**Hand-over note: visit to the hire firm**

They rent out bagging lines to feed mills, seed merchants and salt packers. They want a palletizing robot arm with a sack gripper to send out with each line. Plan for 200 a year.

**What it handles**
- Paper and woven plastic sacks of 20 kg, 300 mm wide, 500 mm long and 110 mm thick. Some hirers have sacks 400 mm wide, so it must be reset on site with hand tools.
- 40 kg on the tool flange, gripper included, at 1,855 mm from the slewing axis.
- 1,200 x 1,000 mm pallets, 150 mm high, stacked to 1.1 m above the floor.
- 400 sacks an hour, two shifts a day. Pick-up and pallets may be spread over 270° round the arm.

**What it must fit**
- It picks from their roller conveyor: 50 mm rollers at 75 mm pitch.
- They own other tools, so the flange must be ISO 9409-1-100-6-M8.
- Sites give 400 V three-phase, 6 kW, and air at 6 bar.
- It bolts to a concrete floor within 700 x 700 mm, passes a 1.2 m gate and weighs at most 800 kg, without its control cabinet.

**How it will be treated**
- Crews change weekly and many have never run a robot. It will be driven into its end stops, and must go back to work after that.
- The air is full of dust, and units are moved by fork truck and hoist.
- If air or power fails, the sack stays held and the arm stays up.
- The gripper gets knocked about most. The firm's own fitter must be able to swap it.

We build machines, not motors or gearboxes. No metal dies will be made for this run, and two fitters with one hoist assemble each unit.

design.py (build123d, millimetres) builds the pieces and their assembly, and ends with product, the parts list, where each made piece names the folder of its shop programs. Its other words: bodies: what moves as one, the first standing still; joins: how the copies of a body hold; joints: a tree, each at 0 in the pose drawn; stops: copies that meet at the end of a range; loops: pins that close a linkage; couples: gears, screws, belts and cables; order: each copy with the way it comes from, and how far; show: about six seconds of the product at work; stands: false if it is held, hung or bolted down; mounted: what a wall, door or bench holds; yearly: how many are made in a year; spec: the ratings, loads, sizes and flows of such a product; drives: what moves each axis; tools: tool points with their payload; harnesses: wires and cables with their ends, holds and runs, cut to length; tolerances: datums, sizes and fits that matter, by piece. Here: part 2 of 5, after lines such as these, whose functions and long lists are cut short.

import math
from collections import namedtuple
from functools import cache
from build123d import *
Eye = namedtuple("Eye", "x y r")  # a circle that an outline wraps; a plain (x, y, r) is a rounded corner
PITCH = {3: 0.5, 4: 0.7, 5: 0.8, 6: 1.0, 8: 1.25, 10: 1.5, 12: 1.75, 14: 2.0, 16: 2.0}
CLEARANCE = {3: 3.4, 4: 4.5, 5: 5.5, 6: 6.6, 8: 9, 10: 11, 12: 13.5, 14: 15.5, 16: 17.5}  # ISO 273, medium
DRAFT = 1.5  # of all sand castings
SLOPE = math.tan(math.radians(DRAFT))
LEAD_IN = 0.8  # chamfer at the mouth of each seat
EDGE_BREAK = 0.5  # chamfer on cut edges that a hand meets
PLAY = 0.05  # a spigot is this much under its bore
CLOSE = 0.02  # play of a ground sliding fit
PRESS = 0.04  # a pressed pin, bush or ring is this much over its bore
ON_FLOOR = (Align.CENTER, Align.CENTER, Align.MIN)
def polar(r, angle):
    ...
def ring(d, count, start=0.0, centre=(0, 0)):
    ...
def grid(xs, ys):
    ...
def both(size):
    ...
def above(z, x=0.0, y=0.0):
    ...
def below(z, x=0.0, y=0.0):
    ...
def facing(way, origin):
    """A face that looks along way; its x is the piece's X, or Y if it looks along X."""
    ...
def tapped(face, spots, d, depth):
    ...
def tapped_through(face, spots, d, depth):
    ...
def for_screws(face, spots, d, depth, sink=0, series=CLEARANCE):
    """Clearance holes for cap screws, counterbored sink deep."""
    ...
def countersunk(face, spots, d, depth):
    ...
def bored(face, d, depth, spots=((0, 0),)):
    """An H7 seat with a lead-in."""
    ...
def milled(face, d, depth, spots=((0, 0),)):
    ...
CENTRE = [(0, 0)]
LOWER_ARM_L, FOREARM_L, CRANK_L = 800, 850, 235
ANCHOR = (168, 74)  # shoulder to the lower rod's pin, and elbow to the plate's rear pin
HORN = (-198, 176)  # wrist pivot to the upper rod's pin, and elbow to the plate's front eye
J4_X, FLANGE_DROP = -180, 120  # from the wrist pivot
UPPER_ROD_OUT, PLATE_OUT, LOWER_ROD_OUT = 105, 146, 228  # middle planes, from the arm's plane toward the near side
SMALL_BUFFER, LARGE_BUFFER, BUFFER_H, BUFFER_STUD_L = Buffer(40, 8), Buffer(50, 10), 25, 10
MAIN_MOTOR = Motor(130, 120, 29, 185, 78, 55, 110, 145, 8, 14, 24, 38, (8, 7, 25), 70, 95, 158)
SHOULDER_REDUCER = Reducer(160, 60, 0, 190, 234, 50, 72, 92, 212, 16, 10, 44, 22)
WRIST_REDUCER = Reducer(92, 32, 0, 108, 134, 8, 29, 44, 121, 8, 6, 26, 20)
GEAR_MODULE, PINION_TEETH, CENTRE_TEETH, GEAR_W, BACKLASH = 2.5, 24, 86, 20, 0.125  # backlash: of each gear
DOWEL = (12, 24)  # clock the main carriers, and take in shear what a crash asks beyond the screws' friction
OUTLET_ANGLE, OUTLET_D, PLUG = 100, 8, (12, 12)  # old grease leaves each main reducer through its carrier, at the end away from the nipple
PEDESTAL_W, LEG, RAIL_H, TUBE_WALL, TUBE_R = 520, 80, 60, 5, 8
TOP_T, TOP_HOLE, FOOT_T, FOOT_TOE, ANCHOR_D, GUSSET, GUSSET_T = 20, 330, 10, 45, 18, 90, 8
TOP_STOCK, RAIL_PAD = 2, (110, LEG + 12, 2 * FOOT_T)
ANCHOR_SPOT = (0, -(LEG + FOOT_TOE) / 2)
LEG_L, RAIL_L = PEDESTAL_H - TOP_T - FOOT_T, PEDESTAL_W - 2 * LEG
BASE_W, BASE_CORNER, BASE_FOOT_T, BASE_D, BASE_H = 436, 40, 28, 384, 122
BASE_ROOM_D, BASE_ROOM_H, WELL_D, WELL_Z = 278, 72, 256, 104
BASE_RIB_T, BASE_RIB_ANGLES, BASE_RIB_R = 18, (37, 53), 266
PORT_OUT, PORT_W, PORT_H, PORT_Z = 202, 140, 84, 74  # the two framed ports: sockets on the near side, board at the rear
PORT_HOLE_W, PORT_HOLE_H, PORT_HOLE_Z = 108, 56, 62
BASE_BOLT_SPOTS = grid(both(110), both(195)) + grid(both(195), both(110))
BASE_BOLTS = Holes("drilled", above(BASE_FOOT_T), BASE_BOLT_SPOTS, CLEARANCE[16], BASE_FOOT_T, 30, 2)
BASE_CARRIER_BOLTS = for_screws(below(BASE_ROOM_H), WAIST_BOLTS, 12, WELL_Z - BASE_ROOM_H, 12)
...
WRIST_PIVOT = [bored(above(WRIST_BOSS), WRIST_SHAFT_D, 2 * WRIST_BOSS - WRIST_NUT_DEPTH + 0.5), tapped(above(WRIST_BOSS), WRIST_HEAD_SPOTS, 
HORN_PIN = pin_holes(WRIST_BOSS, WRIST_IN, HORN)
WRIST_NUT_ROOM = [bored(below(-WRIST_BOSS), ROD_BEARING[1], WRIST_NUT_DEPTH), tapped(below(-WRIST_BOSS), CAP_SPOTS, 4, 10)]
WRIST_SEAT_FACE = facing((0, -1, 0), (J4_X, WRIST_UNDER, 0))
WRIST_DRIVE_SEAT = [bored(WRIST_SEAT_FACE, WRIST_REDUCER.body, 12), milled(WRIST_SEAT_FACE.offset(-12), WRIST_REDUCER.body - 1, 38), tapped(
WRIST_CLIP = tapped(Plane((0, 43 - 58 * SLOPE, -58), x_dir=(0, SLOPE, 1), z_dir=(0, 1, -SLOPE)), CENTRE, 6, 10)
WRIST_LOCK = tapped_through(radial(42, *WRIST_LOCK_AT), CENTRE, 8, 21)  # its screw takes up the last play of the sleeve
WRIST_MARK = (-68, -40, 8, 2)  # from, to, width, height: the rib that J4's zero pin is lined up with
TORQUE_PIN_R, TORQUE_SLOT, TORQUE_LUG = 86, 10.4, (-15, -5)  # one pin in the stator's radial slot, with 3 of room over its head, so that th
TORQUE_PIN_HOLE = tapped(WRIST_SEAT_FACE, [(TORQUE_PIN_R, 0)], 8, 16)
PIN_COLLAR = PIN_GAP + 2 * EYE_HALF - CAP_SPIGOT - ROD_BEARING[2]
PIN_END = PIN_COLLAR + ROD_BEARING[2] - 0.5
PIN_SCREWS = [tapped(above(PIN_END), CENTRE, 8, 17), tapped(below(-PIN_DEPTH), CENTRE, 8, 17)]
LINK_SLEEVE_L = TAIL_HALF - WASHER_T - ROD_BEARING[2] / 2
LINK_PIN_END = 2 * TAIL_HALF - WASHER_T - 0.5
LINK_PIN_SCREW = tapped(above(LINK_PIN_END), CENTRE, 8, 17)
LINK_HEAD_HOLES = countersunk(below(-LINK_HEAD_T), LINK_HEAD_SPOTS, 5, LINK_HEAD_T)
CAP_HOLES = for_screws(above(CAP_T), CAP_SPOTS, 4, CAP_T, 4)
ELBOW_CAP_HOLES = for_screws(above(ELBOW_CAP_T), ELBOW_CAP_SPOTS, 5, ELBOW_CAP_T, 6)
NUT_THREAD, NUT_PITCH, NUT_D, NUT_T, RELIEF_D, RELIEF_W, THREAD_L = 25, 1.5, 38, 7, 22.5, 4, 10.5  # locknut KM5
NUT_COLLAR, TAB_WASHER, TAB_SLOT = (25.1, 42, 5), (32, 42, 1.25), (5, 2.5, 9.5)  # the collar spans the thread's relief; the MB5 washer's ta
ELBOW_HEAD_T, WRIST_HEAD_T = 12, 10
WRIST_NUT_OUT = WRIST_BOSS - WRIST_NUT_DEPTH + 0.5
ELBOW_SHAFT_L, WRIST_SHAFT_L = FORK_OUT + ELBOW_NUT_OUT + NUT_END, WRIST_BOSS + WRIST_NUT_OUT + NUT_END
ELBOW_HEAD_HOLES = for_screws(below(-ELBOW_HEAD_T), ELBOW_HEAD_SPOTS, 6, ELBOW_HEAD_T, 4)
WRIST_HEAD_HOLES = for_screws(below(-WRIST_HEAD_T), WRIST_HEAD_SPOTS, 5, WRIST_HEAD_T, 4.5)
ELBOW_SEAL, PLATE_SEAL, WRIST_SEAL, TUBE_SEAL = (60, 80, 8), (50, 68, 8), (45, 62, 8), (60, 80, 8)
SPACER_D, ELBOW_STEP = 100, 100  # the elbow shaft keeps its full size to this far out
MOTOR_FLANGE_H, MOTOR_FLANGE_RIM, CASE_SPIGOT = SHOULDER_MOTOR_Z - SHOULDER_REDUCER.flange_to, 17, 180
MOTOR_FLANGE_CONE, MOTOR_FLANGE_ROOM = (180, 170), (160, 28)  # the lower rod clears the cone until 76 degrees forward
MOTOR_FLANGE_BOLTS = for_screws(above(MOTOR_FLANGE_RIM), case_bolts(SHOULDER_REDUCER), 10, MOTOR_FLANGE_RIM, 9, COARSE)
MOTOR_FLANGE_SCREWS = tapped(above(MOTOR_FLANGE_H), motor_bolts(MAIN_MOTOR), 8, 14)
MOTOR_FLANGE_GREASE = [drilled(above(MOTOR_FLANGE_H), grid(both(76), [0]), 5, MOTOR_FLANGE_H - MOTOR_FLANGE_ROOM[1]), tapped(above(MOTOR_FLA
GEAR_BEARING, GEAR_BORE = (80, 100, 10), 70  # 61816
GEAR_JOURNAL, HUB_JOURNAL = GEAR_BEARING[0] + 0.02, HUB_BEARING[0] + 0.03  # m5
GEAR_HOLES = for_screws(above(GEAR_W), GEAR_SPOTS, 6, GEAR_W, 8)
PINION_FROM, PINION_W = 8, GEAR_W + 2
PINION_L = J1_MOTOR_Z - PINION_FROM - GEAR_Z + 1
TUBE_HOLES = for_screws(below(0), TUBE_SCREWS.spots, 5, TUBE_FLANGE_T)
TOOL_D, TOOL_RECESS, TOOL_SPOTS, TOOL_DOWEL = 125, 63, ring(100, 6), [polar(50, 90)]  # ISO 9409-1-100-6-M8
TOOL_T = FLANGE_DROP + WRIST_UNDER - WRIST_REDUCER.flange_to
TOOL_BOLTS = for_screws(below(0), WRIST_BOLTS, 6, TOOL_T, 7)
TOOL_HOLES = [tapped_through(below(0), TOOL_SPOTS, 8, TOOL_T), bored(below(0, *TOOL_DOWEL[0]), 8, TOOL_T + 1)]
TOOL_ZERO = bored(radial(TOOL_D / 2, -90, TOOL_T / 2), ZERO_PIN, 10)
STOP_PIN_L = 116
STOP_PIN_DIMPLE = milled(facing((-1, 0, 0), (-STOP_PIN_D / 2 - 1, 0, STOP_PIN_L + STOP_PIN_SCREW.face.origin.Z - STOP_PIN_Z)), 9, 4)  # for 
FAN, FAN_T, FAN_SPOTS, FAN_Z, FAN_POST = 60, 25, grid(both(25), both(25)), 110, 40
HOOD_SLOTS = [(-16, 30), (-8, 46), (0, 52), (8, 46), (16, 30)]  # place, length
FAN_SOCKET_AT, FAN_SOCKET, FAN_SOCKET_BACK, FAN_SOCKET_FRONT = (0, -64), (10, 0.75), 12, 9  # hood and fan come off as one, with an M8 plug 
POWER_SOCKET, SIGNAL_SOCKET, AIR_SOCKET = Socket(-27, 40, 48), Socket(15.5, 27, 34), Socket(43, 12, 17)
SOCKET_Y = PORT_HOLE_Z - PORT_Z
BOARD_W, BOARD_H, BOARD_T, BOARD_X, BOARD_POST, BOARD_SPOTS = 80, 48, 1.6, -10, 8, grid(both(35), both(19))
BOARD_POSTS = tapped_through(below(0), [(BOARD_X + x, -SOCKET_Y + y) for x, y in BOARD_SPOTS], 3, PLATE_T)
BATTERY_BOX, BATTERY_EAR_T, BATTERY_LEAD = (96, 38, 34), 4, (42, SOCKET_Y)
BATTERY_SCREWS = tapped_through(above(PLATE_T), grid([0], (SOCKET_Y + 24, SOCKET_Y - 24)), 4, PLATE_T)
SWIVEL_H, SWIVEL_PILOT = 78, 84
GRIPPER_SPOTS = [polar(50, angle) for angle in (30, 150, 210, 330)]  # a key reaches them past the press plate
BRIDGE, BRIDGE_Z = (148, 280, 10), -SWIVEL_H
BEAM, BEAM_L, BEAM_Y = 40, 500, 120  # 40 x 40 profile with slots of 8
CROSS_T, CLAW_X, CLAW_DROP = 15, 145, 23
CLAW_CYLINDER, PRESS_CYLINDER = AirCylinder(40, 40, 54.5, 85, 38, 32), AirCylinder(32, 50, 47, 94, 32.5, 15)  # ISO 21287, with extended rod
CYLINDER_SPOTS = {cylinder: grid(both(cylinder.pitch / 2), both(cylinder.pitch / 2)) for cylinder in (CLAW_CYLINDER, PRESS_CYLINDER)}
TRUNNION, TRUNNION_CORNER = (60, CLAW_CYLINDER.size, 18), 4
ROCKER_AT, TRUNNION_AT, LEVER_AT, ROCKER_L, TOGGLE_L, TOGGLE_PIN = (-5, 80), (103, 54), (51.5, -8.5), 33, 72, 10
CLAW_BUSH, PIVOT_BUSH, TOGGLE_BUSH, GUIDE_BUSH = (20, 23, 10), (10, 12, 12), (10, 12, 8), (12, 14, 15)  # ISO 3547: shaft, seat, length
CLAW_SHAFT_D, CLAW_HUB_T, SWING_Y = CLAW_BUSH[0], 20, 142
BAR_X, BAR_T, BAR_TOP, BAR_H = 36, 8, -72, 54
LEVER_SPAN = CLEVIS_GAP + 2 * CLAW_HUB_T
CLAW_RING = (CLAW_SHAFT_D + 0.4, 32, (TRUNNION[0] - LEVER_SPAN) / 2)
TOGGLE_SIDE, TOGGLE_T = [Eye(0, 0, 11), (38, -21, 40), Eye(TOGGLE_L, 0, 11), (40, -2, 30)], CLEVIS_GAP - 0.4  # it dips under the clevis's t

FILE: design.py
TOGGLE_BORES = bored(above(TOGGLE_T / 2), TOGGLE_BUSH[1], TOGGLE_T + 1, grid((0, TOGGLE_L), [0]))
ROCKER_T, ROCKER_GAP, ROCKER_THROAT = 20, 21, 7
ROCKER_HALF = [(ROCKER_THROAT, ROCKER_GAP / 2, 6), (ROCKER_L + ROCKER_T / 2, ROCKER_GAP / 2, 1), (ROCKER_L + ROCKER_T / 2, LEVER_SPAN / 2, 1), (18, LEVER_SPAN / 2, 8),
               (9, TRUNNION[0] / 2, 3), (-ROCKER_T / 2, TRUNNION[0] / 2, 2)]
ROCKER_PLAN = [*((x, -y, r) for x, y, r in reversed(ROCKER_HALF)), *ROCKER_HALF]
ROCKER_BORES = [bored(facing((0, 1, 0), (x, width / 2, 0)), TOGGLE_PIN, width + 1) for x, width in ((0, TRUNNION[0]), (ROCKER_L, LEVER_SPAN))]
# Two bearing blocks carry shaft, rocker and trunnion in bores of one set-up, so that the toggle's force closes in them.
CROSS_FROM, CROSS_TO, CROSS_HALF, CROSS_RIM = -64, 86, 132, 22
BLOCK_T, BLOCK_SCREWS_X = 12, (CROSS_FROM + CROSS_RIM / 2, CROSS_TO - CROSS_RIM / 2)
BLOCK_Y = TRUNNION[0] / 2 + 0.5 + BLOCK_T / 2
BLOCK_SIDE = [(-61, CLAW_DROP, 0), (-61, 8, 4), Eye(0, 0, 18), (112, 9, 20), Eye(*TRUNNION_AT, 12), (92, CLAW_DROP, 5.5), (18, CLAW_DROP, 8), Eye(*ROCKER_AT, 11), (-16, CLAW_DROP, 8)]
BLOCK_BORES = [bored(above(BLOCK_T / 2), CLAW_BUSH[1], BLOCK_T + 1), bored(above(BLOCK_T / 2), PIVOT_BUSH[1], BLOCK_T + 1, [ROCKER_AT, TRUNNION_AT])]
BLOCK_SCREWS = tapped_through(facing((0, 1, 0), (0, CLAW_DROP, 0)), grid(BLOCK_SCREWS_X, [0]), 6, 25)
CROSS_BLOCK_HOLES = for_screws(above(CROSS_T), grid(BLOCK_SCREWS_X, both(BLOCK_Y)), 6, CROSS_T)
CROSS_BEAM_HOLES = for_screws(below(0), grid((BLOCK_SCREWS_X[0], 32), both(BEAM_Y)), 6, CROSS_T)
FINGER_T, FINGER_BACK, FINGER_TOP, FINGER_FACE, FINGER_REACH = 10, BAR_X + 18, -84, -170, -95
FINGER_SIDE = [Eye(FINGER_REACH + 3, FINGER_FACE - 3, 3), (FINGER_BACK - 4, FINGER_FACE - 15, 12), (FINGER_BACK, -130, 0), (FINGER_BACK, FINGER_TOP, 3), (BAR_X, FINGER_TOP, 0), (BAR_X, FINGER_FACE, 10)]
FINGER_PITCH = 75  # they comb between conveyor rollers of 50 at this pitch
FINGERS_Y, FINGER_SCREWS_Y = [FINGER_PITCH * (k - 2.5) for k in range(6)], (-94, -118)
FINGER_HOLES = for_screws(Plane.YZ.offset(FINGER_BACK), grid(FINGER_SCREWS_Y, [0]), 5, FINGER_BACK - BAR_X)
BAR_TAPS = tapped_through(above(BAR_T), grid(FINGERS_Y, FINGER_SCREWS_Y), 5, BAR_T)
BAR_HOLES = countersunk(above(BAR_T), grid(both(SWING_Y + CLAW_HUB_T / 2), (-80, -98)), 6, BAR_T)
BRIDGE_TOOL_HOLES = for_screws(below(-BRIDGE[2]), GRIPPER_SPOTS, 8, BRIDGE[2])
BRIDGE_PILOT, BRIDGE_DOWEL = bored(above(0), SWIVEL_PILOT, 4), bored(above(0), 8, BRIDGE[2] + 1, TOOL_DOWEL)
BRIDGE_BEAM_HOLES = for_screws(above(0), grid(both(45), both(BEAM_Y)), 6, BRIDGE[2], 6.5)
BRIDGE_CYLINDER_HOLES = for_screws(above(-BRIDGE_PILOT.depth), CYLINDER_SPOTS[PRESS_CYLINDER], 6, BRIDGE[2] - BRIDGE_PILOT.depth)
MANIFOLD, MANIFOLD_Y, VALVE = (144, 46, 40), -115, (54, 44, 26)
VENT = milled(facing((0, -1, 0), (-37, -MANIFOLD[1] / 2, 7)), 10, 4)  # the hand vent's button is sunk in it, and pressed with a key
MANIFOLD_SCREWS = tapped_through(above(0, 0, MANIFOLD_Y), grid([0], both(14)), 5, BRIDGE[2])
HOSE_CLIP_X = 200  # beyond it a claw's lines arch freely, and are long enough for its widest setting
PRESS_PLATE, PRESS_T, PRESS_BEND, PAD_T = (62, 280, 22), 4, 4, 4  # the pad's rubber keeps the sack from sliding, and off the screws' heads
# Two rods in long bushed housings take the pad's side load
GUIDE_SPOTS, GUIDE_D, GUIDE_L, GUIDE_FLANGE, GUIDE_RELIEF = grid([0], both(76)), 24, 104, (46, 6), (15, 42)
GUIDE_ROD_D, GUIDE_ROD_L, GUIDE_ROD_SCREW = GUIDE_BUSH[0] - PLAY, 120, tapped(below(0), CENTRE, 6, 12)
GUIDE_HOLES = for_screws(above(GUIDE_FLANGE[1]), ring(36, 4, 45), 5, GUIDE_FLANGE[1])
BRIDGE_GUIDE_SCREWS = tapped_through(above(0), [(x + u, y + v) for x, y in GUIDE_SPOTS for u, v in GUIDE_HOLES.spots], 5, BRIDGE[2])
BRIDGE_WINDOWS, BRIDGE_WINDOW_D = grid(both(44), both(78)), 32
ROD_WASHER, ROD_END, ROD_END_HEAD, ROD_END_FLOAT = (8.4, 24, 2), (18, PRESS_T + 0.3), (26, 2.5), 1.5
PRESS_HOLES = for_screws(below(0), GUIDE_SPOTS, 6, PRESS_T)


# ================================================================ sketch and feature helpers
def outline(points):
    """A face whose lines run anticlockwise round eyes and rounded corners."""
    count = len(points)
    centres = [Vector(p[0], p[1]) for p in points]
    radii = [p.r if isinstance(p, Eye) else 0 for p in points]
    ways = []
    for k in range(count):
        span = centres[(k + 1) % count] - centres[k]
        ways.append(span.normalized().rotate(Axis.Z, -math.degrees(math.asin((radii[(k + 1) % count] - radii[k]) / span.length))))
    bends = []
    for k, point in enumerate(points):
        come, go = ways[k - 1], ways[k]
        turn = math.degrees(math.atan2(come.cross(go).Z, come.dot(go)))
        spoke = Vector(come.Y, -come.X) * point[2]
        if isinstance(point, Eye):
            centre, turn = centres[k], turn % 360
        else:
            spoke *= math.copysign(1, turn)
            centre = centres[k] - come * point[2] * math.tan(math.radians(abs(turn) / 2)) - spoke
        bends.append([centre + spoke.rotate(Axis.Z, turn * share) for share in (0, 0.5, 1)])
    edges = []
    for k, bend in enumerate(bends):
        if points[k][2]:
            edges.append(Edge.make_three_point_arc(*bend))
        edges.append(Edge.make_line(bend[2], bends[(k + 1) % count][0]))
    return Face(Wire(edges))


def oblong(x0, x1, y0, y1, r):
    return [(x0, y0, r), (x1, y0, r), (x1, y1, r), (x0, y1, r)]


def half_slab(points, half, edge, side=1, roof=None):
    """One side of a casting: the outline drawn from the parting with draft, under a sloping roof if given, its edge rounded."""
    with BuildPart() as slab_half:
        extrude(outline(points), amount=half + (10 if roof else 0), taper=DRAFT)
        if roof:
            split(bisect_by=roof, keep=Keep.BOTTOM)
        if edge:
            fillet(slab_half.faces().sort_by(Axis.Z)[-1].edges(), edge)
    return slab_half.part if side > 0 else slab_half.part.mirror(Plane.XY)


def slab(points, half, edge, roof=None):
    with BuildPart() as body:
        add(half_slab(points, half, edge, roof=roof))
        mirror(about=Plane.XY)
    return body.part


def boss(face, r, depth, stock=0.0, mode=Mode.ADD):
    """A drafted round boss whose top is the face, with machining stock on it."""
    with Locations(face.offset(-depth)):
        Cone(r + depth * SLOPE, r - stock * SLOPE, depth + stock, align=ON_FLOOR, mode=mode)


def faced_boss(face, r, depth, stock):
    """A boss that a hand meets: once its stock is off, its edge is broken."""
    with BuildPart(mode=Mode.PRIVATE) as faced:
        boss(Plane.XY, r, depth, stock)
        if not stock:
            chamfer(faced.edges().sort_by(Axis.Z)[-1], EDGE_BREAK)
    add(face * faced.part)


def disc(d, z0, z1, at=(0, 0), mode=Mode.ADD):
    with Locations((*at, min(z0, z1))):
        Cylinder(d / 2, abs(z1 - z0), align=ON_FLOOR, mode=mode)


def prism(points, plane, start, end, mode=Mode.ADD):
    extrude(plane.offset(start) * outline(points), amount=end - start, dir=plane.z_dir, mode=mode)


def turned(points, mode=Mode.ADD):
    """Revolves a profile of (diameter, z) about Z; a third number chamfers that corner."""
    corners = [Vector(p[0] / 2, 0, p[1]) for p in points]
    line = []
    for k, point in enumerate(points):
        ends = (corners[k - 1], corners[(k + 1) % len(points)])
        line += [corners[k] + (end - corners[k]).normalized() * point[2] for end in ends] if len(point) > 2 else [corners[k]]
    revolve(Face(Wire.make_polygon(line)), Axis.Z, mode=mode)


def tap_drill(d):
    return round(d - PITCH[d] + 0.01, 1)


def drill_depth(holes):
    """A blind thread's core hole goes three pitches deeper."""
    return holes.depth + (3 * PITCH[holes.d] if holes.kind == "tapped" else 0)


def hole_profile(holes):
    """One hole as (diameter, z), from its mouth down to its floor."""
    mouth, floor = [(holes.d, 0)], [(holes.d, -holes.depth)]
    if holes.kind == "bored":
        mouth = [(holes.d + 2 * LEAD_IN, 0), (holes.d, -LEAD_IN)]
    if holes.kind == "countersunk":
        mouth = [(holes.head, 0), (holes.d, (holes.d - holes.head) / 2)]
    if holes.sink:
        mouth = [(holes.head, 0), (holes.head, -holes.sink), (holes.d, -holes.sink)]
    if holes.kind == "tapped":
        floor += [(tap_drill(holes.d), -holes.depth), (tap_drill(holes.d), -drill_depth(holes))]
    return [(0, 0), *mouth, *floor, (0, floor[-1][1] - (0.3 * holes.d if holes.kind == "blind" else 0))]


def plug_thread(outlet):
    return tapped_through(outlet[1].face, CENTRE, PLUG[0], PLUG[1] + 4)


def cut_holes(*tables):
    for holes in tables:
        with BuildPart(mode=Mode.PRIVATE) as hole:
            turned(hole_profile(holes))
        with Locations(holes.face), Locations(*holes.spots):
            add(hole.part, mode=Mode.SUBTRACT)


# ================================================================ castings: each has a skin (with stock where it is machined) and a room that its core leaves
def base_skin(stock=0.0):
    half, cut = BASE_W / 2, BASE_W / 2 - BASE_CORNER
    with BuildPart() as base:
        foot = [(x, y, 20) for x, y in ((half, -cut), (half, cut), (cut, half), (-cut, half), (-half, cut), (-half, -cut), (-cut, -half), (cut, -half))]
        add(half_slab(foot, BASE_FOOT_T, 4))
        if stock:
            add(half_slab(foot, stock, 0, -1))
        boss(above(BASE_H), BASE_D / 2 - 3, BASE_H - 10)
        fillet([e for e in base.edges().filter_by(GeomType.CIRCLE) if e.radius > 150 and abs(e.arc_center.Z - BASE_FOOT_T) < 0.1], 6)
        with BuildPart(mode=Mode.PRIVATE) as rib:
            add(half_slab(oblong(160, BASE_RIB_R, -BASE_RIB_T / 2 - 2, BASE_RIB_T / 2 + 2, 8), BASE_H - 4, 0))
            split(bisect_by=Plane((BASE_RIB_R, 0, BASE_FOOT_T + 4), z_dir=(1, 0, 1.03)), keep=Keep.BOTTOM)
        for angle in BASE_RIB_ANGLES:
            with PolarLocations(0, 4, angle):
                add(rib.part)
        for angle in (0, -90):
            add(half_slab(oblong(150, PORT_OUT + 5, -PORT_W / 2 - 5, PORT_W / 2 + 5, 6), BASE_H - 4, 0).rotate(Axis.Z, angle))
        with Locations((0, 0, BASE_H - 10)):
            add(half_slab(oblong(*STOP_LUG[:2], *both(STOP_LUG[2] + 4), 2), STOP_LUG[3] + 10 + stock, 0))
        add(below(BASE_H + 1) * half_slab(oblong(-BASE_W / 2, -STOP_RECESS[0], *both(STOP_RECESS[1]), 10), STOP_RECESS[2] + 1, 4), mode=Mode.SUBTRACT)
    return base.part


def base_room(print_l=1.0):
    with BuildPart() as room:
        boss(above(BASE_ROOM_H), BASE_ROOM_D / 2, BASE_ROOM_H + print_l)
        fillet(room.edges().sort_by(Axis.Z)[-1], 10)
        boss(BASE_CLIP.face, 13, 40, mode=Mode.SUBTRACT)
        boss(EARTH_SEAT.face, 9, 18, mode=Mode.SUBTRACT)
        low = PORT_HOLE_Z - PORT_Z - PORT_HOLE_H / 2
        for port in (NEAR_PORT, REAR_PORT):
            prism(oblong(-PORT_HOLE_W / 2, PORT_HOLE_W / 2, low, low + PORT_HOLE_H, 8), port, -74, 0)
            prism(oblong(-PORT_W / 2 - 7, PORT_W / 2 + 7, BASE_FOOT_T - PORT_Z, BASE_H - PORT_Z, 0), port, 0, 20)
    return room.part


def make_base():
    with BuildPart() as base:
        add(base_skin())
        add(base_room(), mode=Mode.SUBTRACT)
        for seat in BASE_BUFFERS:
            prism(oblong(STOP_LUG[0] - 1, STOP_LUG[1] + 1, *sorted((seat.face.origin.Y, 2 * seat.face.origin.Y)), 0), above(BASE_H), 2, STOP_LUG[3], Mode.SUBTRACT)
        cut_holes(BASE_WELL, BASE_BOLTS, BASE_CARRIER_BOLTS, BASE_PILOT, TUBE_SEAT, TUBE_GUIDE, TUBE_SCREWS, *PORT_SCREWS, BASE_BUFFERS[0], BASE_CLIP, EARTH_SEAT, EARTH_HOLE)
        cut_holes(FLOOR_SEAT, FLOOR_SCREWS, BASE_DOWELS, BASE_CARRIER_DOWEL, *BASE_OUTLET, plug_thread(BASE_OUTLET), BASE_ZERO)
    return base.part


def turret_half(points):
    """One side of the turret, lying on its parting: flat round the shoulder, and turned in below the crease of the chin."""
    start, end = Vector(*CHIN_FROM), Vector(*CHIN_TO)
    along = (end - start).normalized()
    across = Plane(start - along * 300, x_dir=(-along.Y, along.X, 0), z_dir=along)
    drop = 150 * math.tan(math.radians(CHIN_SLOPE))
    with BuildPart() as half:
        extrude(outline(points), amount=TURRET_HALF + 5, taper=DRAFT)
        prism([(-150, -10, 0), (700, -10, 0), (700, TURRET_HALF, 0), (0, TURRET_HALF, CHIN_R), (-150, TURRET_HALF - drop, 0)], across, 0, 1000, Mode.INTERSECT)
        roof = [f for f in half.faces() if f.normal_at().Z > 0.5]
        fillet([e for f in roof for e in f.edges() if sum(e in g.edges() for g in roof) == 1], TURRET_EDGE)
    return Plane.XZ * half.part


def back_lug():
    """It stands on a bridge from the far wing, and carries the buffer behind the lower arm."""
    low, high = sorted((BACK_BUFFER.face.from_local_coords((0, y, 0)) for y in both(LARGE_BUFFER.d / 2 + 5)), key=lambda p: p.Z)
    front, rear, bottom, top = BACK_BRIDGE
    with BuildPart() as lug:
        prism([(low.X, bottom, 0), (rear, bottom, 8), (rear, top + 12, 20), (high.X, high.Z, 5), (low.X, low.Z, 5)], Plane.XZ, -BACK_LUG_Y[1], -BACK_LUG_Y[0])
        prism(oblong(front, rear, bottom, top, 8), Plane.XZ, -WING_IN - 1, -BACK_LUG_Y[1])
    return lug.part


def turret_skin(stock=0.0):
    with BuildPart() as turret:
        add(turret_half(TURRET_NEAR))
        add(turret_half(TURRET_FAR).mirror(Plane.XZ))
        disc(SKIRT_D, -stock, FLOOR_Z - 4)
        faced_boss(ANCHOR_FACE, 30, 18, stock)
        add(back_lug())
        add(Plane.XZ.offset(TURRET_HALF - 1) * half_slab(LEDGE, LEDGE_H + 1, 2))
        for floor in SKIRT_NOTCHES:
            with BuildSketch(facing((0, -1, 0), floor)):
                SlotOverall(*SKIRT_NOTCH)
            extrude(amount=18, taper=-3, mode=Mode.SUBTRACT)
        x, z, lean = WING_FACET
        for s in both(1):
            wedge = [(s * TURRET_HALF, z, 0), (s * (TURRET_HALF - 90 * math.tan(math.radians(lean))), z - 90, 0), (s * (TURRET_HALF + 5), z - 90, 0)]
            prism(wedge, Plane.YZ, x, 340, Mode.SUBTRACT)
    return turret.part


def turret_room(stock=0.0):
    with BuildPart() as room:
        near = [(SILL_X, -CHEEK_IN, 16), (BAY_X, -CHEEK_IN, 6), (BAY_X, -BAY_HALF, 10), (FLOOR_END + 4, -BAY_HALF, 10), (FLOOR_END + 44, -WING_IN, 20), (400, -WING_IN, 0)]
        far = [(400, WING_IN, 0), (BAY_X + 20, WING_IN, 16), (BAY_X + 20, CHEEK_IN, 6), (SILL_X, CHEEK_IN, 16)]
        prism(near + far, Plane.XY, FLOOR_Z, 520)
        prism(oblong(FLOOR_END, 400, -WING_IN, WING_IN, 0), Plane.XY, 0, FLOOR_Z)
        sill = FORWARD_BUFFERS.face
        across_sill = Plane(sill.origin, x_dir=sill.x_dir, z_dir=-sill.y_dir)
        prism(oblong(-CHEEK_IN, CHEEK_IN, 0, 300, 9), across_sill, -100, 100)
        prism(oblong(-400, 0, -CHEEK_IN, CHEEK_IN, 0), Plane.XY, AXIS_Z, 520)
        add(back_lug(), mode=Mode.SUBTRACT)
        for s in both(1):
            for inner, height, mode in ((ROOT_IN - 2, 20, Mode.ADD), (ROOT_IN + 4, -30, Mode.SUBTRACT)):
                prism(oblong(*sorted((s * inner, s * CHEEK_IN)), *LAND_SPAN, 0), LAND, *sorted((0, height)), mode)
        lip = max((DOWN_BUFFER.face.from_local_coords((0, y, 0)) for y in both(LARGE_BUFFER.d / 2 + 2)), key=lambda p: p.Z)
        prism([(sill.origin.X, FLOOR_Z + 10, 0), (lip.X + 4, lip.Z - 24, 12), (lip.X, lip.Z, 2), (sill.origin.X, sill.origin.Z, 0)], Plane.XZ, *both(LARGE_BUFFER.d / 2 + 1), Mode.SUBTRACT)
        with BuildSketch(above(FLOOR_Z, *J1_MOTOR_AT)):
            RectangleRounded(J1_PAD, J1_PAD, 22)
        extrude(amount=J1_MOTOR_Z - FLOOR_Z + stock, mode=Mode.SUBTRACT)
        boss(TRUNK_CLIP.face, 13, WING_IN + 1 - TRUNK_CLIP.face.origin.Y, mode=Mode.SUBTRACT)
        boss(UP_BUFFER.face, LARGE_BUFFER.d / 2 + 1, 38, mode=Mode.SUBTRACT)
        prism(oblong(*WEB[:2], FLOOR_Z - 20, WEB[2], 10), Plane.XZ, *both(CHEEK_IN + 1), Mode.SUBTRACT)
        disc(PINION_ROOM_D, PINION_ROOM_Z, SILL_Z, J1_MOTOR_AT)
        boss(ANCHOR_FACE.offset(-PIN_SEAT), PIN_BACK_D / 2 + 4, 6)
    return room.part


def turret_openings(print_l=5.0):
    """The window at the waist motor, the lifting holes and the cable holes."""
    start = CHEEK_IN - 4
    with BuildPart() as openings:
        with BuildSketch(Plane.XZ.offset(start)):
            with Locations(WING_HOLE[:2]):
                Circle(WING_HOLE[2] / 2 + 2)
            with Locations(CABLE_HOLE[:2]):
                SlotOverall(CABLE_HOLE[2] + 4, CABLE_HOLE[3] + 4)
        extrude(amount=TURRET_HALF + print_l - start, taper=DRAFT)
        mirror(about=Plane.XZ)
        with BuildSketch(Plane.XZ.offset(BAY_HALF - 12)):
            with Locations(WINDOW[:2]):
                RectangleRounded(*WINDOW[2:])
        extrude(amount=TURRET_HALF + print_l - BAY_HALF + 12, taper=DRAFT)
    return openings.part

def make_turret():
    with BuildPart() as turret:
        add(turret_skin())
        add(turret_room(), mode=Mode.SUBTRACT)
        add(turret_openings(), mode=Mode.SUBTRACT)
        cut_holes(*CHEEK_RECESS, *CHEEK_SEAT, *CHEEK_BORE, ANCHOR_BORE, *GREASE_POCKETS, *GREASE_WAYS)
        cut_holes(SKIRT_SEAT, GEAR_ROOM, GEAR_BEARING_SEAT, *TUBE_PASSAGE, TUBE_SEAL_SEAT, J1_MOTOR_SEAT, STOP_PIN_SEAT, STOP_PIN_POCKET, EYE_BOLT_SEAT)
        cut_holes(*CHEEK_BOLTS, SKIRT_BOLTS, J1_MOTOR_BOLTS, STOP_PIN_SCREW, EYE_BOLT_HOLE, *WAIST_GREASE, TRUNK_CLIP, FLOOR_CLIP, EDGE_CLIP, WALL_CLIP, CHEEK_CLIP)
        cut_holes(*CHEEK_BOLT_ENDS, FORWARD_BUFFERS, DOWN_BUFFER, UP_BUFFER, BACK_BUFFER, J3_ZERO_WAY, *TURRET_ZEROS, LEDGE_HOLE)
    return turret.part


def arm_roof(less=0.0):
    """The lower arm's side, which closes in from root to elbow."""
    return Plane((0, 0, ARM_HALF - less), z_dir=(ARM_TAPER, 0, 1))


def lower_arm_skin(stock=0.0):
    with BuildPart() as arm:
        add(slab(LOWER_ARM_SIDE, ARM_HALF, 10, arm_roof()))
        with Locations(polar(NOSE_Y * SLOPE, NOSE_ANGLE + 90)):
            add(slab(NOSE_SIDE, ROOT_IN + 1, 0))
        for face in (above(REDUCER_OUT), below(-REDUCER_OUT)):
            boss(face, ROOT_R - 6, 25, stock)
        for face in (above(FORK_OUT, LOWER_ARM_L), below(-FORK_OUT, LOWER_ARM_L)):
            faced_boss(face, FORK_R - 6, 20, stock)
        boss(above(ARM_HALF - 3, *ARM_LIFT_BOSS), 11, 8)
    return arm.part


def lower_arm_openings(print_l=5.0):
    """The holes in the lower arm's sides, through which its core is carried."""
    with BuildPart() as openings:
        for spot in LOWER_ARM_HOLES:
            for face in (above(ARM_HALF, *spot), below(-ARM_HALF, *spot)):
                boss(face, ARM_HOLE_D / 2, 50, print_l)
    return openings.part


def lower_arm_room(print_l=5.0):
    with BuildPart() as room:
        add(slab(oblong(*LOWER_ARM_ROOM, 12), ARM_HALF, 6, arm_roof(ARM_WALL)))
        prism(oblong(-200, ROOT_GAP_END, -ROOT_IN, ROOT_IN, 14), Plane.XZ, -200, 200)
        prism(oblong(FORK_START, 1000, -FORK_IN, FORK_IN, 40), Plane.XZ, -200, 200)
        add(lower_arm_openings(print_l))
        for s in both(1):
            prism(NOSE_SIDE, above(0, *polar(NOSE_Y * SLOPE, NOSE_ANGLE + 90)), *sorted((s * NOSE_IN, s * ARM_HALF)), Mode.SUBTRACT)
        prism(oblong(*SHUT_WEB, 5), Plane(SHUT_FRAME), *both(FORK_IN + 1), Mode.SUBTRACT)
    return room.part


def make_lower_arm():
    with BuildPart() as arm:
        add(lower_arm_skin())
        add(lower_arm_room(), mode=Mode.SUBTRACT)
        cut_holes(ARM_PILOT, ARM_BOLTS, ARM_RING_SEAT, ARM_RING_BORE, FORK_BORE, FORK_SCREWS, *ARM_CLIPS)
        cut_holes(ARM_DOWELS, *ARM_OUTLET, plug_thread(ARM_OUTLET), ARM_ZERO, ARM_LIFT_HOLE, ARM_TOP_HOLE, FORK_LOCK, SHUT_BUFFER)
    return arm.part


def forearm_skin(stock=0.0):
    with BuildPart() as arm:
        add(slab(FOREARM_SIDE, FOREARM_HALF, 8))
        for x, r, half in ((0, HUB_R - 5, HUB_HALF), (-FOREARM_L, TIP_R - 5, TIP_HALF), (CRANK_L, LINK_HEAD_D / 2, TAIL_HALF)):
            faced_boss(above(half, x), r, 16, stock)
            faced_boss(below(-half, x), r, 16, stock)
        add(PANEL_FACE.offset(-4) * half_slab(oblong(-PANEL[2] / 2, PANEL[2] / 2, -PANEL[3] / 2, PANEL[3] / 2, 4), 4 + stock, 0))
    return arm.part


def forearm_openings(print_l=5.0):
    """The holes in the forearm's sides, through which its core is carried."""
    start = FOREARM_HALF - FOREARM_WALL - 4
    with BuildPart() as openings:
        with BuildSketch(above(start)):
            with Locations(FOREARM_HOLE):
                Circle(ARM_HOLE_D / 2)
            with Locations(FOREARM_SLOT[:2]):
                SlotOverall(*FOREARM_SLOT[2:])
        extrude(amount=FOREARM_HALF + print_l - start, taper=DRAFT)
        mirror(about=Plane.XY)
        with BuildSketch(PANEL_FACE.offset(start - FOREARM_HALF)):
            SlotOverall(*PANEL_WINDOW)
        extrude(amount=FOREARM_HALF + print_l - start, taper=DRAFT)
    return openings.part


def forearm_room(print_l=5.0):
    with BuildPart() as room:
        add(slab(FOREARM_ROOM, FOREARM_HALF - FOREARM_WALL, 5))
        prism(oblong(TAIL_GAP_X, 400, -TAIL_IN, TAIL_IN, 12), Plane.XZ, -200, 200)
        add(forearm_openings(print_l))
    return room.part


def make_forearm():
    with BuildPart() as arm:
        add(forearm_skin())
        add(forearm_room(), mode=Mode.SUBTRACT)
        cut_holes(*ELBOW_HUB, *WRIST_HUB, *TAIL_BORES, TAIL_SCREWS, PANEL_SCREWS, *FOREARM_CLIPS, *HUB_GREASE)
    return arm.part


def rod_skin(length, stock=0.0):
    half, neck = ROD_DEPTH / 2, 52
    with BuildPart() as rod:
        add(half_slab([Eye(0, 0, EYE_R - 3), (neck, -half, 50), (length - neck, -half, 50), Eye(length, 0, EYE_R - 3), (length - neck, half, 50), (neck, half, 50)], ROD_HALF, 3))
        with BuildSketch(below(ROD_HALF, length / 2)):
            SlotOverall(length - 2 * neck, GROOVE_W)
        extrude(amount=GROOVE_DEPTH, taper=10, mode=Mode.SUBTRACT)
        fillet(rod.edges().filter_by_position(Axis.Z, ROD_HALF - GROOVE_DEPTH - 0.01, ROD_HALF - GROOVE_DEPTH + 0.01), 3)
        for x in (0, length):
            faced_boss(above(EYE_HALF, x), EYE_R - 0.5, EYE_HALF, stock)
        mirror(about=Plane.XY)
    return rod.part


def make_lower_rod():
    with BuildPart() as rod:
        add(rod_skin(LOWER_ARM_L))
        cut_holes(*LOWER_ROD_EYES)
    return rod.part


def make_upper_rod():
    with BuildPart() as rod:
        add(rod_skin(FOREARM_L))
        cut_holes(*UPPER_ROD_EYE, *UPPER_ROD_PIN)
    return rod.part


def drive_link_skin(stock=0.0):
    with BuildPart() as link:
        add(half_slab(DRIVE_LINK_SIDE, LINK_HALF, 5))
        for x in (0, LOWER_ARM_L):
            faced_boss(above(LINK_EYE_HALF, x), LINK_EYE_R - 3, 10, stock)
        mirror(about=Plane.XY)
    return link.part


def make_drive_link():
    with BuildPart() as link:
        add(drive_link_skin())
        cut_holes(*LINK_MOUTHS[0], *LINK_MOUTHS[1], *LINK_EYES, LINK_GROOVES)
    return link.part


def elbow_plate_skin(stock=0.0):
    with BuildPart() as plate:
        add(half_slab(PLATE_SIDE, PLATE_HALF, 4))
        for z, grow in ((0, 0), (PLATE_HALF, 1)):
            with BuildSketch(above(z, *PLATE_OVAL[:2])):
                Ellipse(PLATE_OVAL[2] + grow, PLATE_OVAL[3] + grow, rotation=PLATE_OVAL[4])
        loft(ruled=True, mode=Mode.SUBTRACT)
        faced_boss(above(EYE_HALF, *HORN), EYE_R - 0.5, EYE_HALF, stock)
        mirror(about=Plane.XY)
        faced_boss(above(PLATE_HUB_FRONT), PLATE_HUB_R - PLATE_HUB_FRONT * SLOPE, PLATE_HUB_FRONT, stock)
        faced_boss(below(PLATE_HUB_BACK), PLATE_HUB_R + PLATE_HUB_BACK * SLOPE, -PLATE_HUB_BACK, stock)
        faced_boss(above(PLATE_BOSS, *ANCHOR), 27, PLATE_BOSS - 5, stock)
    return plate.part


def make_elbow_plate():
    with BuildPart() as plate:
        add(elbow_plate_skin())
        cut_holes(*PLATE_HUB, PLATE_BACK_SEAT, PLATE_CAGE_ROOM, *PLATE_EYE, *PLATE_PIN, PLATE_GREASE, PLATE_GREASE_WAY)
    return plate.part


def wrist_skin(stock=0.0):
    with BuildPart() as wrist:
        add(half_slab(WRIST_NEAR, WRIST_HALF, 6))
        add(half_slab(WRIST_FAR, WRIST_HALF, 6, -1))
        for face in (above(WRIST_BOSS), below(-WRIST_BOSS)):
            faced_boss(face, 38, 14, stock)
        faced_boss(above(WRIST_BOSS, *HORN), 28, 8, stock)
        faced_boss(WRIST_SEAT_FACE, 72, 16, stock)
        low, high, width, height = WRIST_MARK
        with Locations((J4_X, 0, WRIST_HALF - 4)):
            add(half_slab(oblong(*both(width / 2), low, high, 3), height + 4, 1))
        faced_boss(WRIST_SEAT_FACE.shift_origin((J4_X + TORQUE_PIN_R - 6, WRIST_UNDER, 0)), 23, 24, stock)
    return wrist.part


def wrist_room():
    with BuildPart() as room:
        prism(oblong(WRIST_FLOOR, 300, -WRIST_IN, WRIST_IN, 6), Plane.YZ, -320, 0)
        prism(oblong(-62, 120, -WRIST_IN, WRIST_IN, 10), Plane.XZ, -300, 150)
        prism(WRIST_WINDOW, Plane.XY, 0, WRIST_HALF + 30)
    return room.part


def make_wrist_housing():
    with BuildPart() as wrist:
        add(wrist_skin())
        add(wrist_room(), mode=Mode.SUBTRACT)
        cut_holes(*WRIST_PIVOT, *HORN_PIN, *WRIST_NUT_ROOM, *WRIST_DRIVE_SEAT, TORQUE_PIN_HOLE, WRIST_CLIP, WRIST_LOCK)
    return wrist.part


def crank_skin(stock=0.0):
    with BuildPart() as crank:
        add(slab(CRANK_SIDE, CRANK_HALF, 4))
        add(slab(CRANK_FORK_SIDE, FOREARM_HALF, 4))
        add(slab(CRANK_HORN_SIDE, CRANK_HALF + 1, 3))
        add(OPEN_FRAME * slab(oblong(*both(OPEN_LUG[0]), -3, OPEN_LUG[1], 5), CRANK_HALF + 2, 3))
        for face in (above(TAIL_HALF, CRANK_L), below(-TAIL_HALF, CRANK_L)):
            faced_boss(face, LINK_HEAD_D / 2, 6, stock)
        boss(below(-REDUCER_OUT), HUB_BEARING[0] / 2 + 3.5, REDUCER_OUT - 10, stock)
    return crank.part


def crank_room():
    with BuildPart() as room:
        prism(CRANK_GAP, Plane.XY, -TAIL_IN, TAIL_IN)
        boss(below(CRANK_HALF - CRANK_HOLLOW[1]), CRANK_HOLLOW[0] / 2, CRANK_HOLLOW[1])
        fillet(room.edges().sort_by(Axis.Z)[0], 12)
    return room.part


def make_crank():
    with BuildPart() as crank:
        add(crank_skin())
        add(crank_room(), mode=Mode.SUBTRACT)
        split(bisect_by=WEIGHT_FACE, keep=Keep.BOTTOM)
        prism(oblong(*both(OPEN_LUG[0] + 1), -4, 0, 0), Plane(OPEN_FRAME), *both(CRANK_HALF + 3), Mode.SUBTRACT)
        seat = HUB_JOURNAL
        turned([(seat - 2 * LEAD_IN, -REDUCER_OUT), (170, -REDUCER_OUT), (170, -HUB_BEARING_AT), (seat, -HUB_BEARING_AT), (seat, LEAD_IN - REDUCER_OUT)], Mode.SUBTRACT)
        cut_holes(CRANK_PILOT, CRANK_BOLTS, *TAIL_BORES, TAIL_SCREWS, WEIGHT_BOLTS, CRANK_DOWELS, CRANK_ZERO, OPEN_BUFFER, *CRANK_OUTLET, plug_thread(CRANK_OUTLET))
    return crank.part


# ================================================================ pedestal
def box_tube(width, height, length):
    with BuildPart() as tube:
        with BuildSketch():
            RectangleRounded(width, height, TUBE_R)
            RectangleRounded(width - 2 * TUBE_WALL, height - 2 * TUBE_WALL, TUBE_R - TUBE_WALL, mode=Mode.SUBTRACT)
        extrude(amount=length)
    return tube.part


def make_pedestal_leg():
    return box_tube(LEG, LEG, LEG_L)


def make_pedestal_rail():
    return box_tube(LEG, RAIL_H, RAIL_L)


TOP_BOLTS, TOP_DOWELS = tapped_through(above(TOP_T), BASE_BOLT_SPOTS, 16, TOP_T), bored(above(TOP_T), DOWEL[0], DOWEL[1] / 2, BASE_DOWEL_SPOTS)


def pedestal_top_plan():
    with BuildSketch() as plan:
        RectangleRounded(PEDESTAL_W, PEDESTAL_W, TUBE_R)
        Circle(TOP_HOLE / 2, mode=Mode.SUBTRACT)
    return plan.sketch


def make_pedestal_top():
    with BuildPart() as top:
        extrude(pedestal_top_plan(), amount=TOP_T)
        chamfer(top.edges().filter_by(Plane.XY), EDGE_BREAK)
        cut_holes(TOP_BOLTS, TOP_DOWELS)
    return top.part


def make_pedestal_foot():
    with BuildPart() as foot:
        with BuildSketch():
            add(outline(oblong(-LEG / 2 - 6, LEG / 2 + 6, -LEG / 2 - FOOT_TOE, LEG / 2 + 6, 8)))
            with Locations(ANCHOR_SPOT):
                Circle(ANCHOR_D / 2, mode=Mode.SUBTRACT)
        extrude(amount=FOOT_T)
    return foot.part


def make_pedestal_pad():
    with BuildPart() as pad:
        with BuildSketch():
            RectangleRounded(*RAIL_PAD[:2], 8)
        extrude(amount=RAIL_PAD[2])
    return pad.part


def make_pedestal_gusset():
    with BuildPart() as gusset:
        with BuildSketch():
            Polygon((10, 0), (GUSSET + 50, 0), (GUSSET + 50, 8), (8, GUSSET), (0, GUSSET), (0, 10), align=None)
        extrude(amount=GUSSET_T)
    return gusset.part


# ================================================================ counterweight
def weight_blank():
    """The middle block's outline, with stock on its seat."""
    return [(x or -WEIGHT_STOCK, y, r) for x, y, r in WEIGHT_SIDE]


def make_counterweight():
    with BuildPart() as weight:
        extrude(outline(weight_blank()), amount=WEIGHT_T / 2, both=True)
        split(bisect_by=Plane.YZ)
        chamfer(weight.edges().filter_by(Plane.XY), EDGE_BREAK)
        cut_holes(WEIGHT_HOLES, *SIDE_WEIGHT_BOLTS)
    return weight.part


def make_side_weight():
    with BuildPart() as weight:
        extrude(outline(WEIGHT_SIDE), amount=SIDE_WEIGHT_T / 2, both=True)
        chamfer(weight.edges().filter_by(Plane.XY), EDGE_BREAK)
        cut_holes(*SIDE_WEIGHT_HOLES)
    return weight.part


# ================================================================ shafts, pins, caps and flanges
def make_rod_pin():
    with BuildPart() as pin:
        turned([(0, -PIN_DEPTH), (PIN_D + PRESS, -PIN_DEPTH, 1), (PIN_D + PRESS, 0), (ROD_SEAL[0], 0), (ROD_SEAL[0], PIN_COLLAR, 1), (ROD_BEARING[0], PIN_COLLAR), (ROD_BEARING[0], PIN_END, 0.8), (0, PIN_END)])
        cut_holes(*PIN_SCREWS)
    return pin.part


def make_link_pin():
    step, shoulder, seat = TAIL_HALF - LINK_SHOULDER, TAIL_HALF - ROD_BEARING[2] / 2, LINK_PIN_D - CLOSE
    with BuildPart() as pin:
        turned([(0, -LINK_HEAD_T), (LINK_HEAD_D, -LINK_HEAD_T, 0.5), (LINK_HEAD_D, 0), (seat, 0), (seat, step, 0.8), (LINK_SEAL[0], step), (LINK_SEAL[0], shoulder, 1),
                (ROD_BEARING[0], shoulder), (ROD_BEARING[0], LINK_PIN_END, 0.8), (0, LINK_PIN_END)])
        cut_holes(LINK_PIN_SCREW, LINK_HEAD_HOLES)
    return pin.part


def sleeve(bore, d, length, edge=0.8):
    with BuildPart() as bush:
        turned([(bore, 0, edge), (d, 0, edge), (d, length, edge), (bore, length, edge)])
    return bush.part


def make_link_sleeve():
    bore, step, seat = ROD_BEARING[0] + CLOSE, LINK_SHOULDER - ROD_BEARING[2] / 2, LINK_PIN_D - CLOSE
    with BuildPart() as bush:
        turned([(bore, 0, 0.8), (LINK_SEAL[0], 0, 1), (LINK_SEAL[0], step), (seat, step, 0.8), (seat, LINK_SLEEVE_L, 0.8), (bore, LINK_SLEEVE_L, 0.8)])
    return bush.part


def make_wrist_sleeve():
    return sleeve(WRIST_BEARING[0] + CLOSE, WRIST_SHAFT_D - CLOSE, WRIST_NUT_OUT - TIP_HALF + SEAL_ROOM, 0.4)


def make_nut_collar():
    return sleeve(*NUT_COLLAR, 0.3)


def make_tube_bush():
    flange, t = BUSH_FLANGE
    with BuildPart() as bush:
        turned([(BUSH_BORE, -t, 3), (flange, -t, 1), (flange, 0), (TUBE_BORE + 0.1, 0), (TUBE_BORE + 0.1, BUSH_L, 0.8), (BUSH_BORE, BUSH_L, 1)])
    return bush.part


def make_retaining_washer():
    with BuildPart() as washer:
        turned([(CLEARANCE[8], 0), (WASHER_D, 0), (WASHER_D, WASHER_T, 0.8), (WASHER_SINK_D, WASHER_T), (CLEARANCE[8], WASHER_T - (WASHER_SINK_D - CLEARANCE[8]) / 2)])  # countersunk for ISO 10642 M8
    return washer.part


def cut_ring(bore, d, t):
    with BuildPart() as flat:
        with BuildSketch():
            Circle(d / 2)
            Circle(bore / 2, mode=Mode.SUBTRACT)
        extrude(amount=t)
    return flat.part


def make_thrust_ring():
    return cut_ring(*THRUST_RING)


def make_link_ring():
    return cut_ring(*LINK_RING)


def make_claw_ring():
    return cut_ring(*CLAW_RING)


def make_dust_plug():
    return cut_ring(*DUST_PLUG)

def make_cable_grommet():
    with BuildPart() as grommet:
        with BuildSketch():
            SlotOverall(*(size + GROMMET_OVER for size in CABLE_HOLE[2:]))
            Circle(GROMMET_BORE / 2, mode=Mode.SUBTRACT)
            Rectangle(GROMMET_SLIT, CABLE_HOLE[3], align=(Align.CENTER, Align.MAX), mode=Mode.SUBTRACT)
        extrude(amount=GROMMET_T)
    return grommet.part


def make_pivot_cap():
    spigot, end = ROD_BEARING[1] - 2 * PLAY, 0.15 - CAP_SPIGOT
    with BuildPart() as cap:
        turned([(0, 0), (CAP_RECESS, 0), (CAP_RECESS, end), (spigot, end, 0.5), (spigot, 0), (CAP_D, 0), (CAP_D, CAP_T, 0.5), (0, CAP_T)])
        cut_holes(CAP_HOLES)
    return cap.part


def make_elbow_cap():
    spigot, end, (recess, depth) = PLATE_BEARING[1] - 2 * PLAY, -4, ELBOW_CAP_RECESS
    with BuildPart() as cap:
        turned([(0, end + depth), (recess, end + depth), (recess, end), (spigot, end, 0.5), (spigot, 0), (ELBOW_CAP_D, 0), (ELBOW_CAP_D, ELBOW_CAP_T, 0.8), (0, ELBOW_CAP_T)])
        cut_holes(ELBOW_CAP_HOLES)
    return cap.part


def nut_end(length):
    """A shaft's end: relief and thread for the locknut."""
    start = length - THREAD_L
    return [(RELIEF_D, start - RELIEF_W), (RELIEF_D, start), (NUT_THREAD, start), (NUT_THREAD, length, 1), (0, length)]


def tab_slot(length):
    """The slot for the lock washer's tab, open at the shaft's end."""
    with BuildSketch(Plane((NUT_THREAD / 2 - TAB_SLOT[1], 0, length), x_dir=(0, 0, 1), z_dir=(1, 0, 0))) as slot:
        SlotCenterToCenter(2 * TAB_SLOT[2], TAB_SLOT[0])
    return slot.sketch


def make_elbow_shaft():
    shoulder, step, last_step = FORK_OUT - HUB_HALF + SEAL_ROOM, FORK_OUT + ELBOW_STEP, FORK_OUT + PLATE_OUT - CAGE_ROOM
    with BuildPart() as shaft:
        turned([(0, -ELBOW_HEAD_T), (ELBOW_HEAD_D, -ELBOW_HEAD_T, 1), (ELBOW_HEAD_D, 0), (ELBOW_D - PLAY, 0), (ELBOW_D - PLAY, shoulder, 1), (ELBOW_BEARING[0], shoulder), (ELBOW_BEARING[0], step, 1),
                (PLATE_BACK_BEARING[0], step), (PLATE_BACK_BEARING[0], last_step, 1), (PLATE_BEARING[0], last_step), (PLATE_BEARING[0], ELBOW_SHAFT_L - THREAD_L - RELIEF_W, 0.8), *nut_end(ELBOW_SHAFT_L)])
        cut_holes(ELBOW_HEAD_HOLES)
        extrude(tab_slot(ELBOW_SHAFT_L), amount=TAB_SLOT[1], mode=Mode.SUBTRACT)
    return shaft.part


def make_elbow_spacer():
    """Passes the locknut's preload from the elbow plate's bearings to the forearm's."""
    start, collar, nose = HUB_HALF - SEAL_ROOM, FORK_OUT + 2, PLATE_OUT + PLATE_HUB_BACK - 2
    end = nose + 2 + SEAL_ROOM
    with BuildPart() as spacer:
        turned([(ELBOW_BEARING[0] + CLOSE, start, 0.5), (ELBOW_D - CLOSE, start, 1), (ELBOW_D - CLOSE, collar), (SPACER_D, collar, 1), (SPACER_D, nose, 1), (PLATE_SEAL[0], nose), (PLATE_SEAL[0], end, 1),
                (PLATE_BACK_BEARING[0] + 1, end), (PLATE_BACK_BEARING[0] + 1, ELBOW_STEP + 2), (ELBOW_BEARING[0] + CLOSE, ELBOW_STEP + 2)])
    return spacer.part


def make_wrist_shaft():
    shoulder = WRIST_BOSS - TIP_HALF + SEAL_ROOM
    with BuildPart() as shaft:
        turned([(0, -WRIST_HEAD_T), (WRIST_HEAD_D, -WRIST_HEAD_T, 0.8), (WRIST_HEAD_D, 0), (WRIST_SHAFT_D - PLAY, 0), (WRIST_SHAFT_D - PLAY, shoulder, 1), (WRIST_BEARING[0], shoulder),
                (WRIST_BEARING[0], WRIST_SHAFT_L - THREAD_L - RELIEF_W, 0.8), *nut_end(WRIST_SHAFT_L)])
        cut_holes(WRIST_HEAD_HOLES)
        extrude(tab_slot(WRIST_SHAFT_L), amount=TAB_SLOT[1], mode=Mode.SUBTRACT)
    return shaft.part


def make_motor_flange():
    rim, top, (foot, crown), (room, depth) = SHOULDER_REDUCER.flange, MOTOR_FLANGE_H, MOTOR_FLANGE_CONE, MOTOR_FLANGE_ROOM
    with BuildPart() as flange:
        turned([(CASE_SPIGOT, 0, 0.8), (rim, 0, 0.8), (rim, MOTOR_FLANGE_RIM, 0.8), (foot, MOTOR_FLANGE_RIM), (crown, top, 2), (MAIN_MOTOR.spigot, top, 0.8), (MAIN_MOTOR.spigot, depth),
                (room, depth), (room, 9), (CASE_SPIGOT, 9)])
        cut_holes(MOTOR_FLANGE_BOLTS, MOTOR_FLANGE_SCREWS, *MOTOR_FLANGE_GREASE)
    return flange.part


def make_cable_tube():
    with BuildPart() as tube:
        turned([(TUBE_BORE, 0, 2), (TUBE_FLANGE_D, 0, 0.5), (TUBE_FLANGE_D, TUBE_FLANGE_T), (TUBE_D - PLAY, TUBE_FLANGE_T), (TUBE_D - PLAY, TUBE_L, 1), (TUBE_BORE, TUBE_L, 1.5)])
        turned([(d, TUBE_GROOVE_Z + z) for d, z in ((TUBE_O_RING, 0), (TUBE_D, 0), (TUBE_D, TUBE_GROOVE_W), (TUBE_O_RING, TUBE_GROOVE_W))], Mode.SUBTRACT)
        cut_holes(TUBE_HOLES)
    return tube.part


def make_tool_flange():
    with BuildPart() as flange:
        turned([(TOOL_RECESS, 0, 0.5), (TOOL_D, 0, 0.8), (TOOL_D, TOOL_T, 0.8), (WRIST_REDUCER.pilot, TOOL_T, 0.5), (WRIST_REDUCER.pilot, 6), (TOOL_RECESS, 6)])
        cut_holes(TOOL_BOLTS, *TOOL_HOLES, TOOL_ZERO)
    return flange.part


def make_stop_pin():
    with BuildPart() as pin:
        turned([(0, 0), (STOP_PIN_D, 0, 1), (STOP_PIN_D, STOP_PIN_L, 1), (0, STOP_PIN_L)])
        cut_holes(STOP_PIN_DIMPLE)
    return pin.part


def gear_face(teeth):
    """Involute spur teeth at 20 degrees, one of them on +X."""
    pitch = GEAR_MODULE * teeth / 2
    base, root, tip = pitch * math.cos(math.radians(20)), pitch - 1.25 * GEAR_MODULE, pitch + GEAR_MODULE
    involute = lambda r: math.degrees(math.tan(math.acos(min(base / r, 1))) - math.acos(min(base / r, 1)))
    half = lambda r: 90 / teeth - math.degrees(BACKLASH / 2 / pitch) + involute(pitch) - involute(r)
    low = max(base, root + 0.3 * GEAR_MODULE)
    foot = half(low) + math.degrees(0.13 * GEAR_MODULE / root)
    edges = []
    for k in range(teeth):
        at = 360 * k / teeth
        for s in both(1):
            edges.append(Edge.make_line(polar(root, at + s * foot), polar(low, at + s * half(low))))
            edges.append(Edge.make_three_point_arc(*(polar(r, at + s * half(r)) for r in (low, (low + tip) / 2, tip))))
        edges.append(Edge.make_three_point_arc(*(polar(tip, at + s * half(tip)) for s in (-1, 0, 1))))
        edges.append(Edge.make_line(polar(root, at + foot), polar(root, at + 360 / teeth - foot)))
    return Face(Wire.combine(edges)[0])


def keyway(bore, key, z0, z1):
    """A hub's keyway toward +X, to DIN 6885."""
    prism(oblong(0, keyway_top(bore, key), -key[0] / 2, key[0] / 2, 0), Plane.XY, z0, z1, Mode.SUBTRACT)


def key_seat(shaft, key):
    """From the shaft's axis to the floor of its keyway."""
    return shaft / 2 - {5: 3, 6: 3.5, 8: 4}[key[0]]


def keyway_top(bore, key):
    return key_seat(bore, key) + key[1] + 0.3


def make_centre_gear():
    shoulder, top = GEAR_ROOM_Z - GEAR_Z, GEAR_ROOM_Z - GEAR_Z + GEAR_BEARING[2]
    with BuildPart() as gear:
        turned([(GEAR_BORE, 0, 0.8), (180, 0), (180, GEAR_W), (86, GEAR_W), (86, shoulder), (GEAR_JOURNAL, shoulder), (GEAR_JOURNAL, top, 0.8), (GEAR_BORE, top)])
        cut_holes(GEAR_HOLES)
        extrude(gear_face(CENTRE_TEETH).make_holes([Wire.make_circle(80)]), amount=GEAR_W, dir=(0, 0, 1))
    return gear.part


PINION_HUB_D, PINION_SEAT = 42, MAIN_MOTOR.shaft_l + 0.5 - PINION_FROM


def make_waist_pinion():
    with BuildPart() as pinion:
        extrude(Pos(0, 0, PINION_L) * gear_face(PINION_TEETH), amount=PINION_W, dir=(0, 0, -1))
        disc(PINION_HUB_D, 0, PINION_L - GEAR_W)
        turned([(0, 0), (MAIN_MOTOR.shaft + 1, 0), (MAIN_MOTOR.shaft, 0.5), (MAIN_MOTOR.shaft, PINION_SEAT), (34, PINION_SEAT), (34, PINION_L), (0, PINION_L)], Mode.SUBTRACT)
        keyway(MAIN_MOTOR.shaft, MAIN_MOTOR.key, 0, PINION_SEAT)
    return pinion.part


# ================================================================ sheet pieces and board
PORT_OUTLINE = oblong(*both(PORT_W / 2), BASE_FOOT_T + 1 - PORT_Z, PORT_H / 2, 6)


def port_plate(*openings):
    with BuildPart() as plate:
        with BuildSketch():
            add(outline(PORT_OUTLINE))
            with Locations(*PORT_SPOTS):
                Circle(CLEARANCE[5] / 2, mode=Mode.SUBTRACT)
            for spot, d in openings:
                with Locations(spot):
                    Circle(d / 2, mode=Mode.SUBTRACT)
        extrude(amount=PLATE_T)
    return plate.part


def make_connector_plate():
    return port_plate(*[((socket.x, SOCKET_Y), socket.thread + 0.5) for socket in (POWER_SOCKET, SIGNAL_SOCKET, AIR_SOCKET)])


def make_board_cover():
    with BuildPart() as cover:
        add(port_plate((BATTERY_LEAD, 10)))
        cut_holes(BOARD_POSTS, BATTERY_SCREWS)
    return cover.part


def make_port_gasket():
    with BuildPart() as gasket:
        with BuildSketch():
            add(outline(PORT_OUTLINE))
            with Locations((0, SOCKET_Y)):
                RectangleRounded(PORT_HOLE_W, PORT_HOLE_H, 8, mode=Mode.SUBTRACT)
            with Locations(*PORT_SPOTS):
                Circle(CLEARANCE[5] / 2, mode=Mode.SUBTRACT)
        extrude(amount=GASKET_T)
    return gasket.part


def make_base_floor():
    with BuildPart() as floor:
        disc(FLOOR_D, 0, FLOOR_T)
        cut_holes(FLOOR_HOLES)
    return floor.part


def make_floor_gasket():
    with BuildPart() as gasket:
        add(cut_ring(BASE_ROOM_D + 4, FLOOR_D, GASKET_T))
        cut_holes(for_screws(above(GASKET_T), FLOOR_SPOTS, 4, GASKET_T))
    return gasket.part


def make_encoder_board():
    with BuildPart() as board:
        with BuildSketch():
            Rectangle(BOARD_W, BOARD_H)
            with Locations(*BOARD_SPOTS):
                Circle(1.6, mode=Mode.SUBTRACT)
        extrude(amount=BOARD_T)
    return board.part


def forearm_panel_plan():
    with BuildSketch() as plan:
        RectangleRounded(*PANEL[2:], 4)
        with Locations(*PANEL_SPOTS):
            Circle(CLEARANCE[4] / 2, mode=Mode.SUBTRACT)
    return plan.sketch


def make_forearm_panel():
    with BuildPart() as panel:
        extrude(forearm_panel_plan(), amount=PANEL_T)
        chamfer(panel.faces().sort_by(Axis.Z)[-1].outer_wire().edges(), EDGE_BREAK)
    return panel.part


def channel(width, height, t, bend):
    """The section of a bent channel that stands on y = 0 and opens upward."""
    half = width / 2
    return [(-half, 0, bend + t), (half, 0, bend + t), (half, height, 0), (half - t, height, 0), (half - t, t, bend), (t - half, t, bend), (t - half, height, 0), (-half, height, 0)]


def hood_openings():
    with BuildSketch() as openings:
        with Locations(*FAN_SPOTS):
            Circle(CLEARANCE[4] / 2)
        for x, length in HOOD_SLOTS:
            with Locations((x, 0)):
                SlotOverall(length, 5, rotation=90)
        with Locations(FAN_SOCKET_AT):
            Circle(FAN_SOCKET[0] / 2 + 0.2)
    return openings.sketch
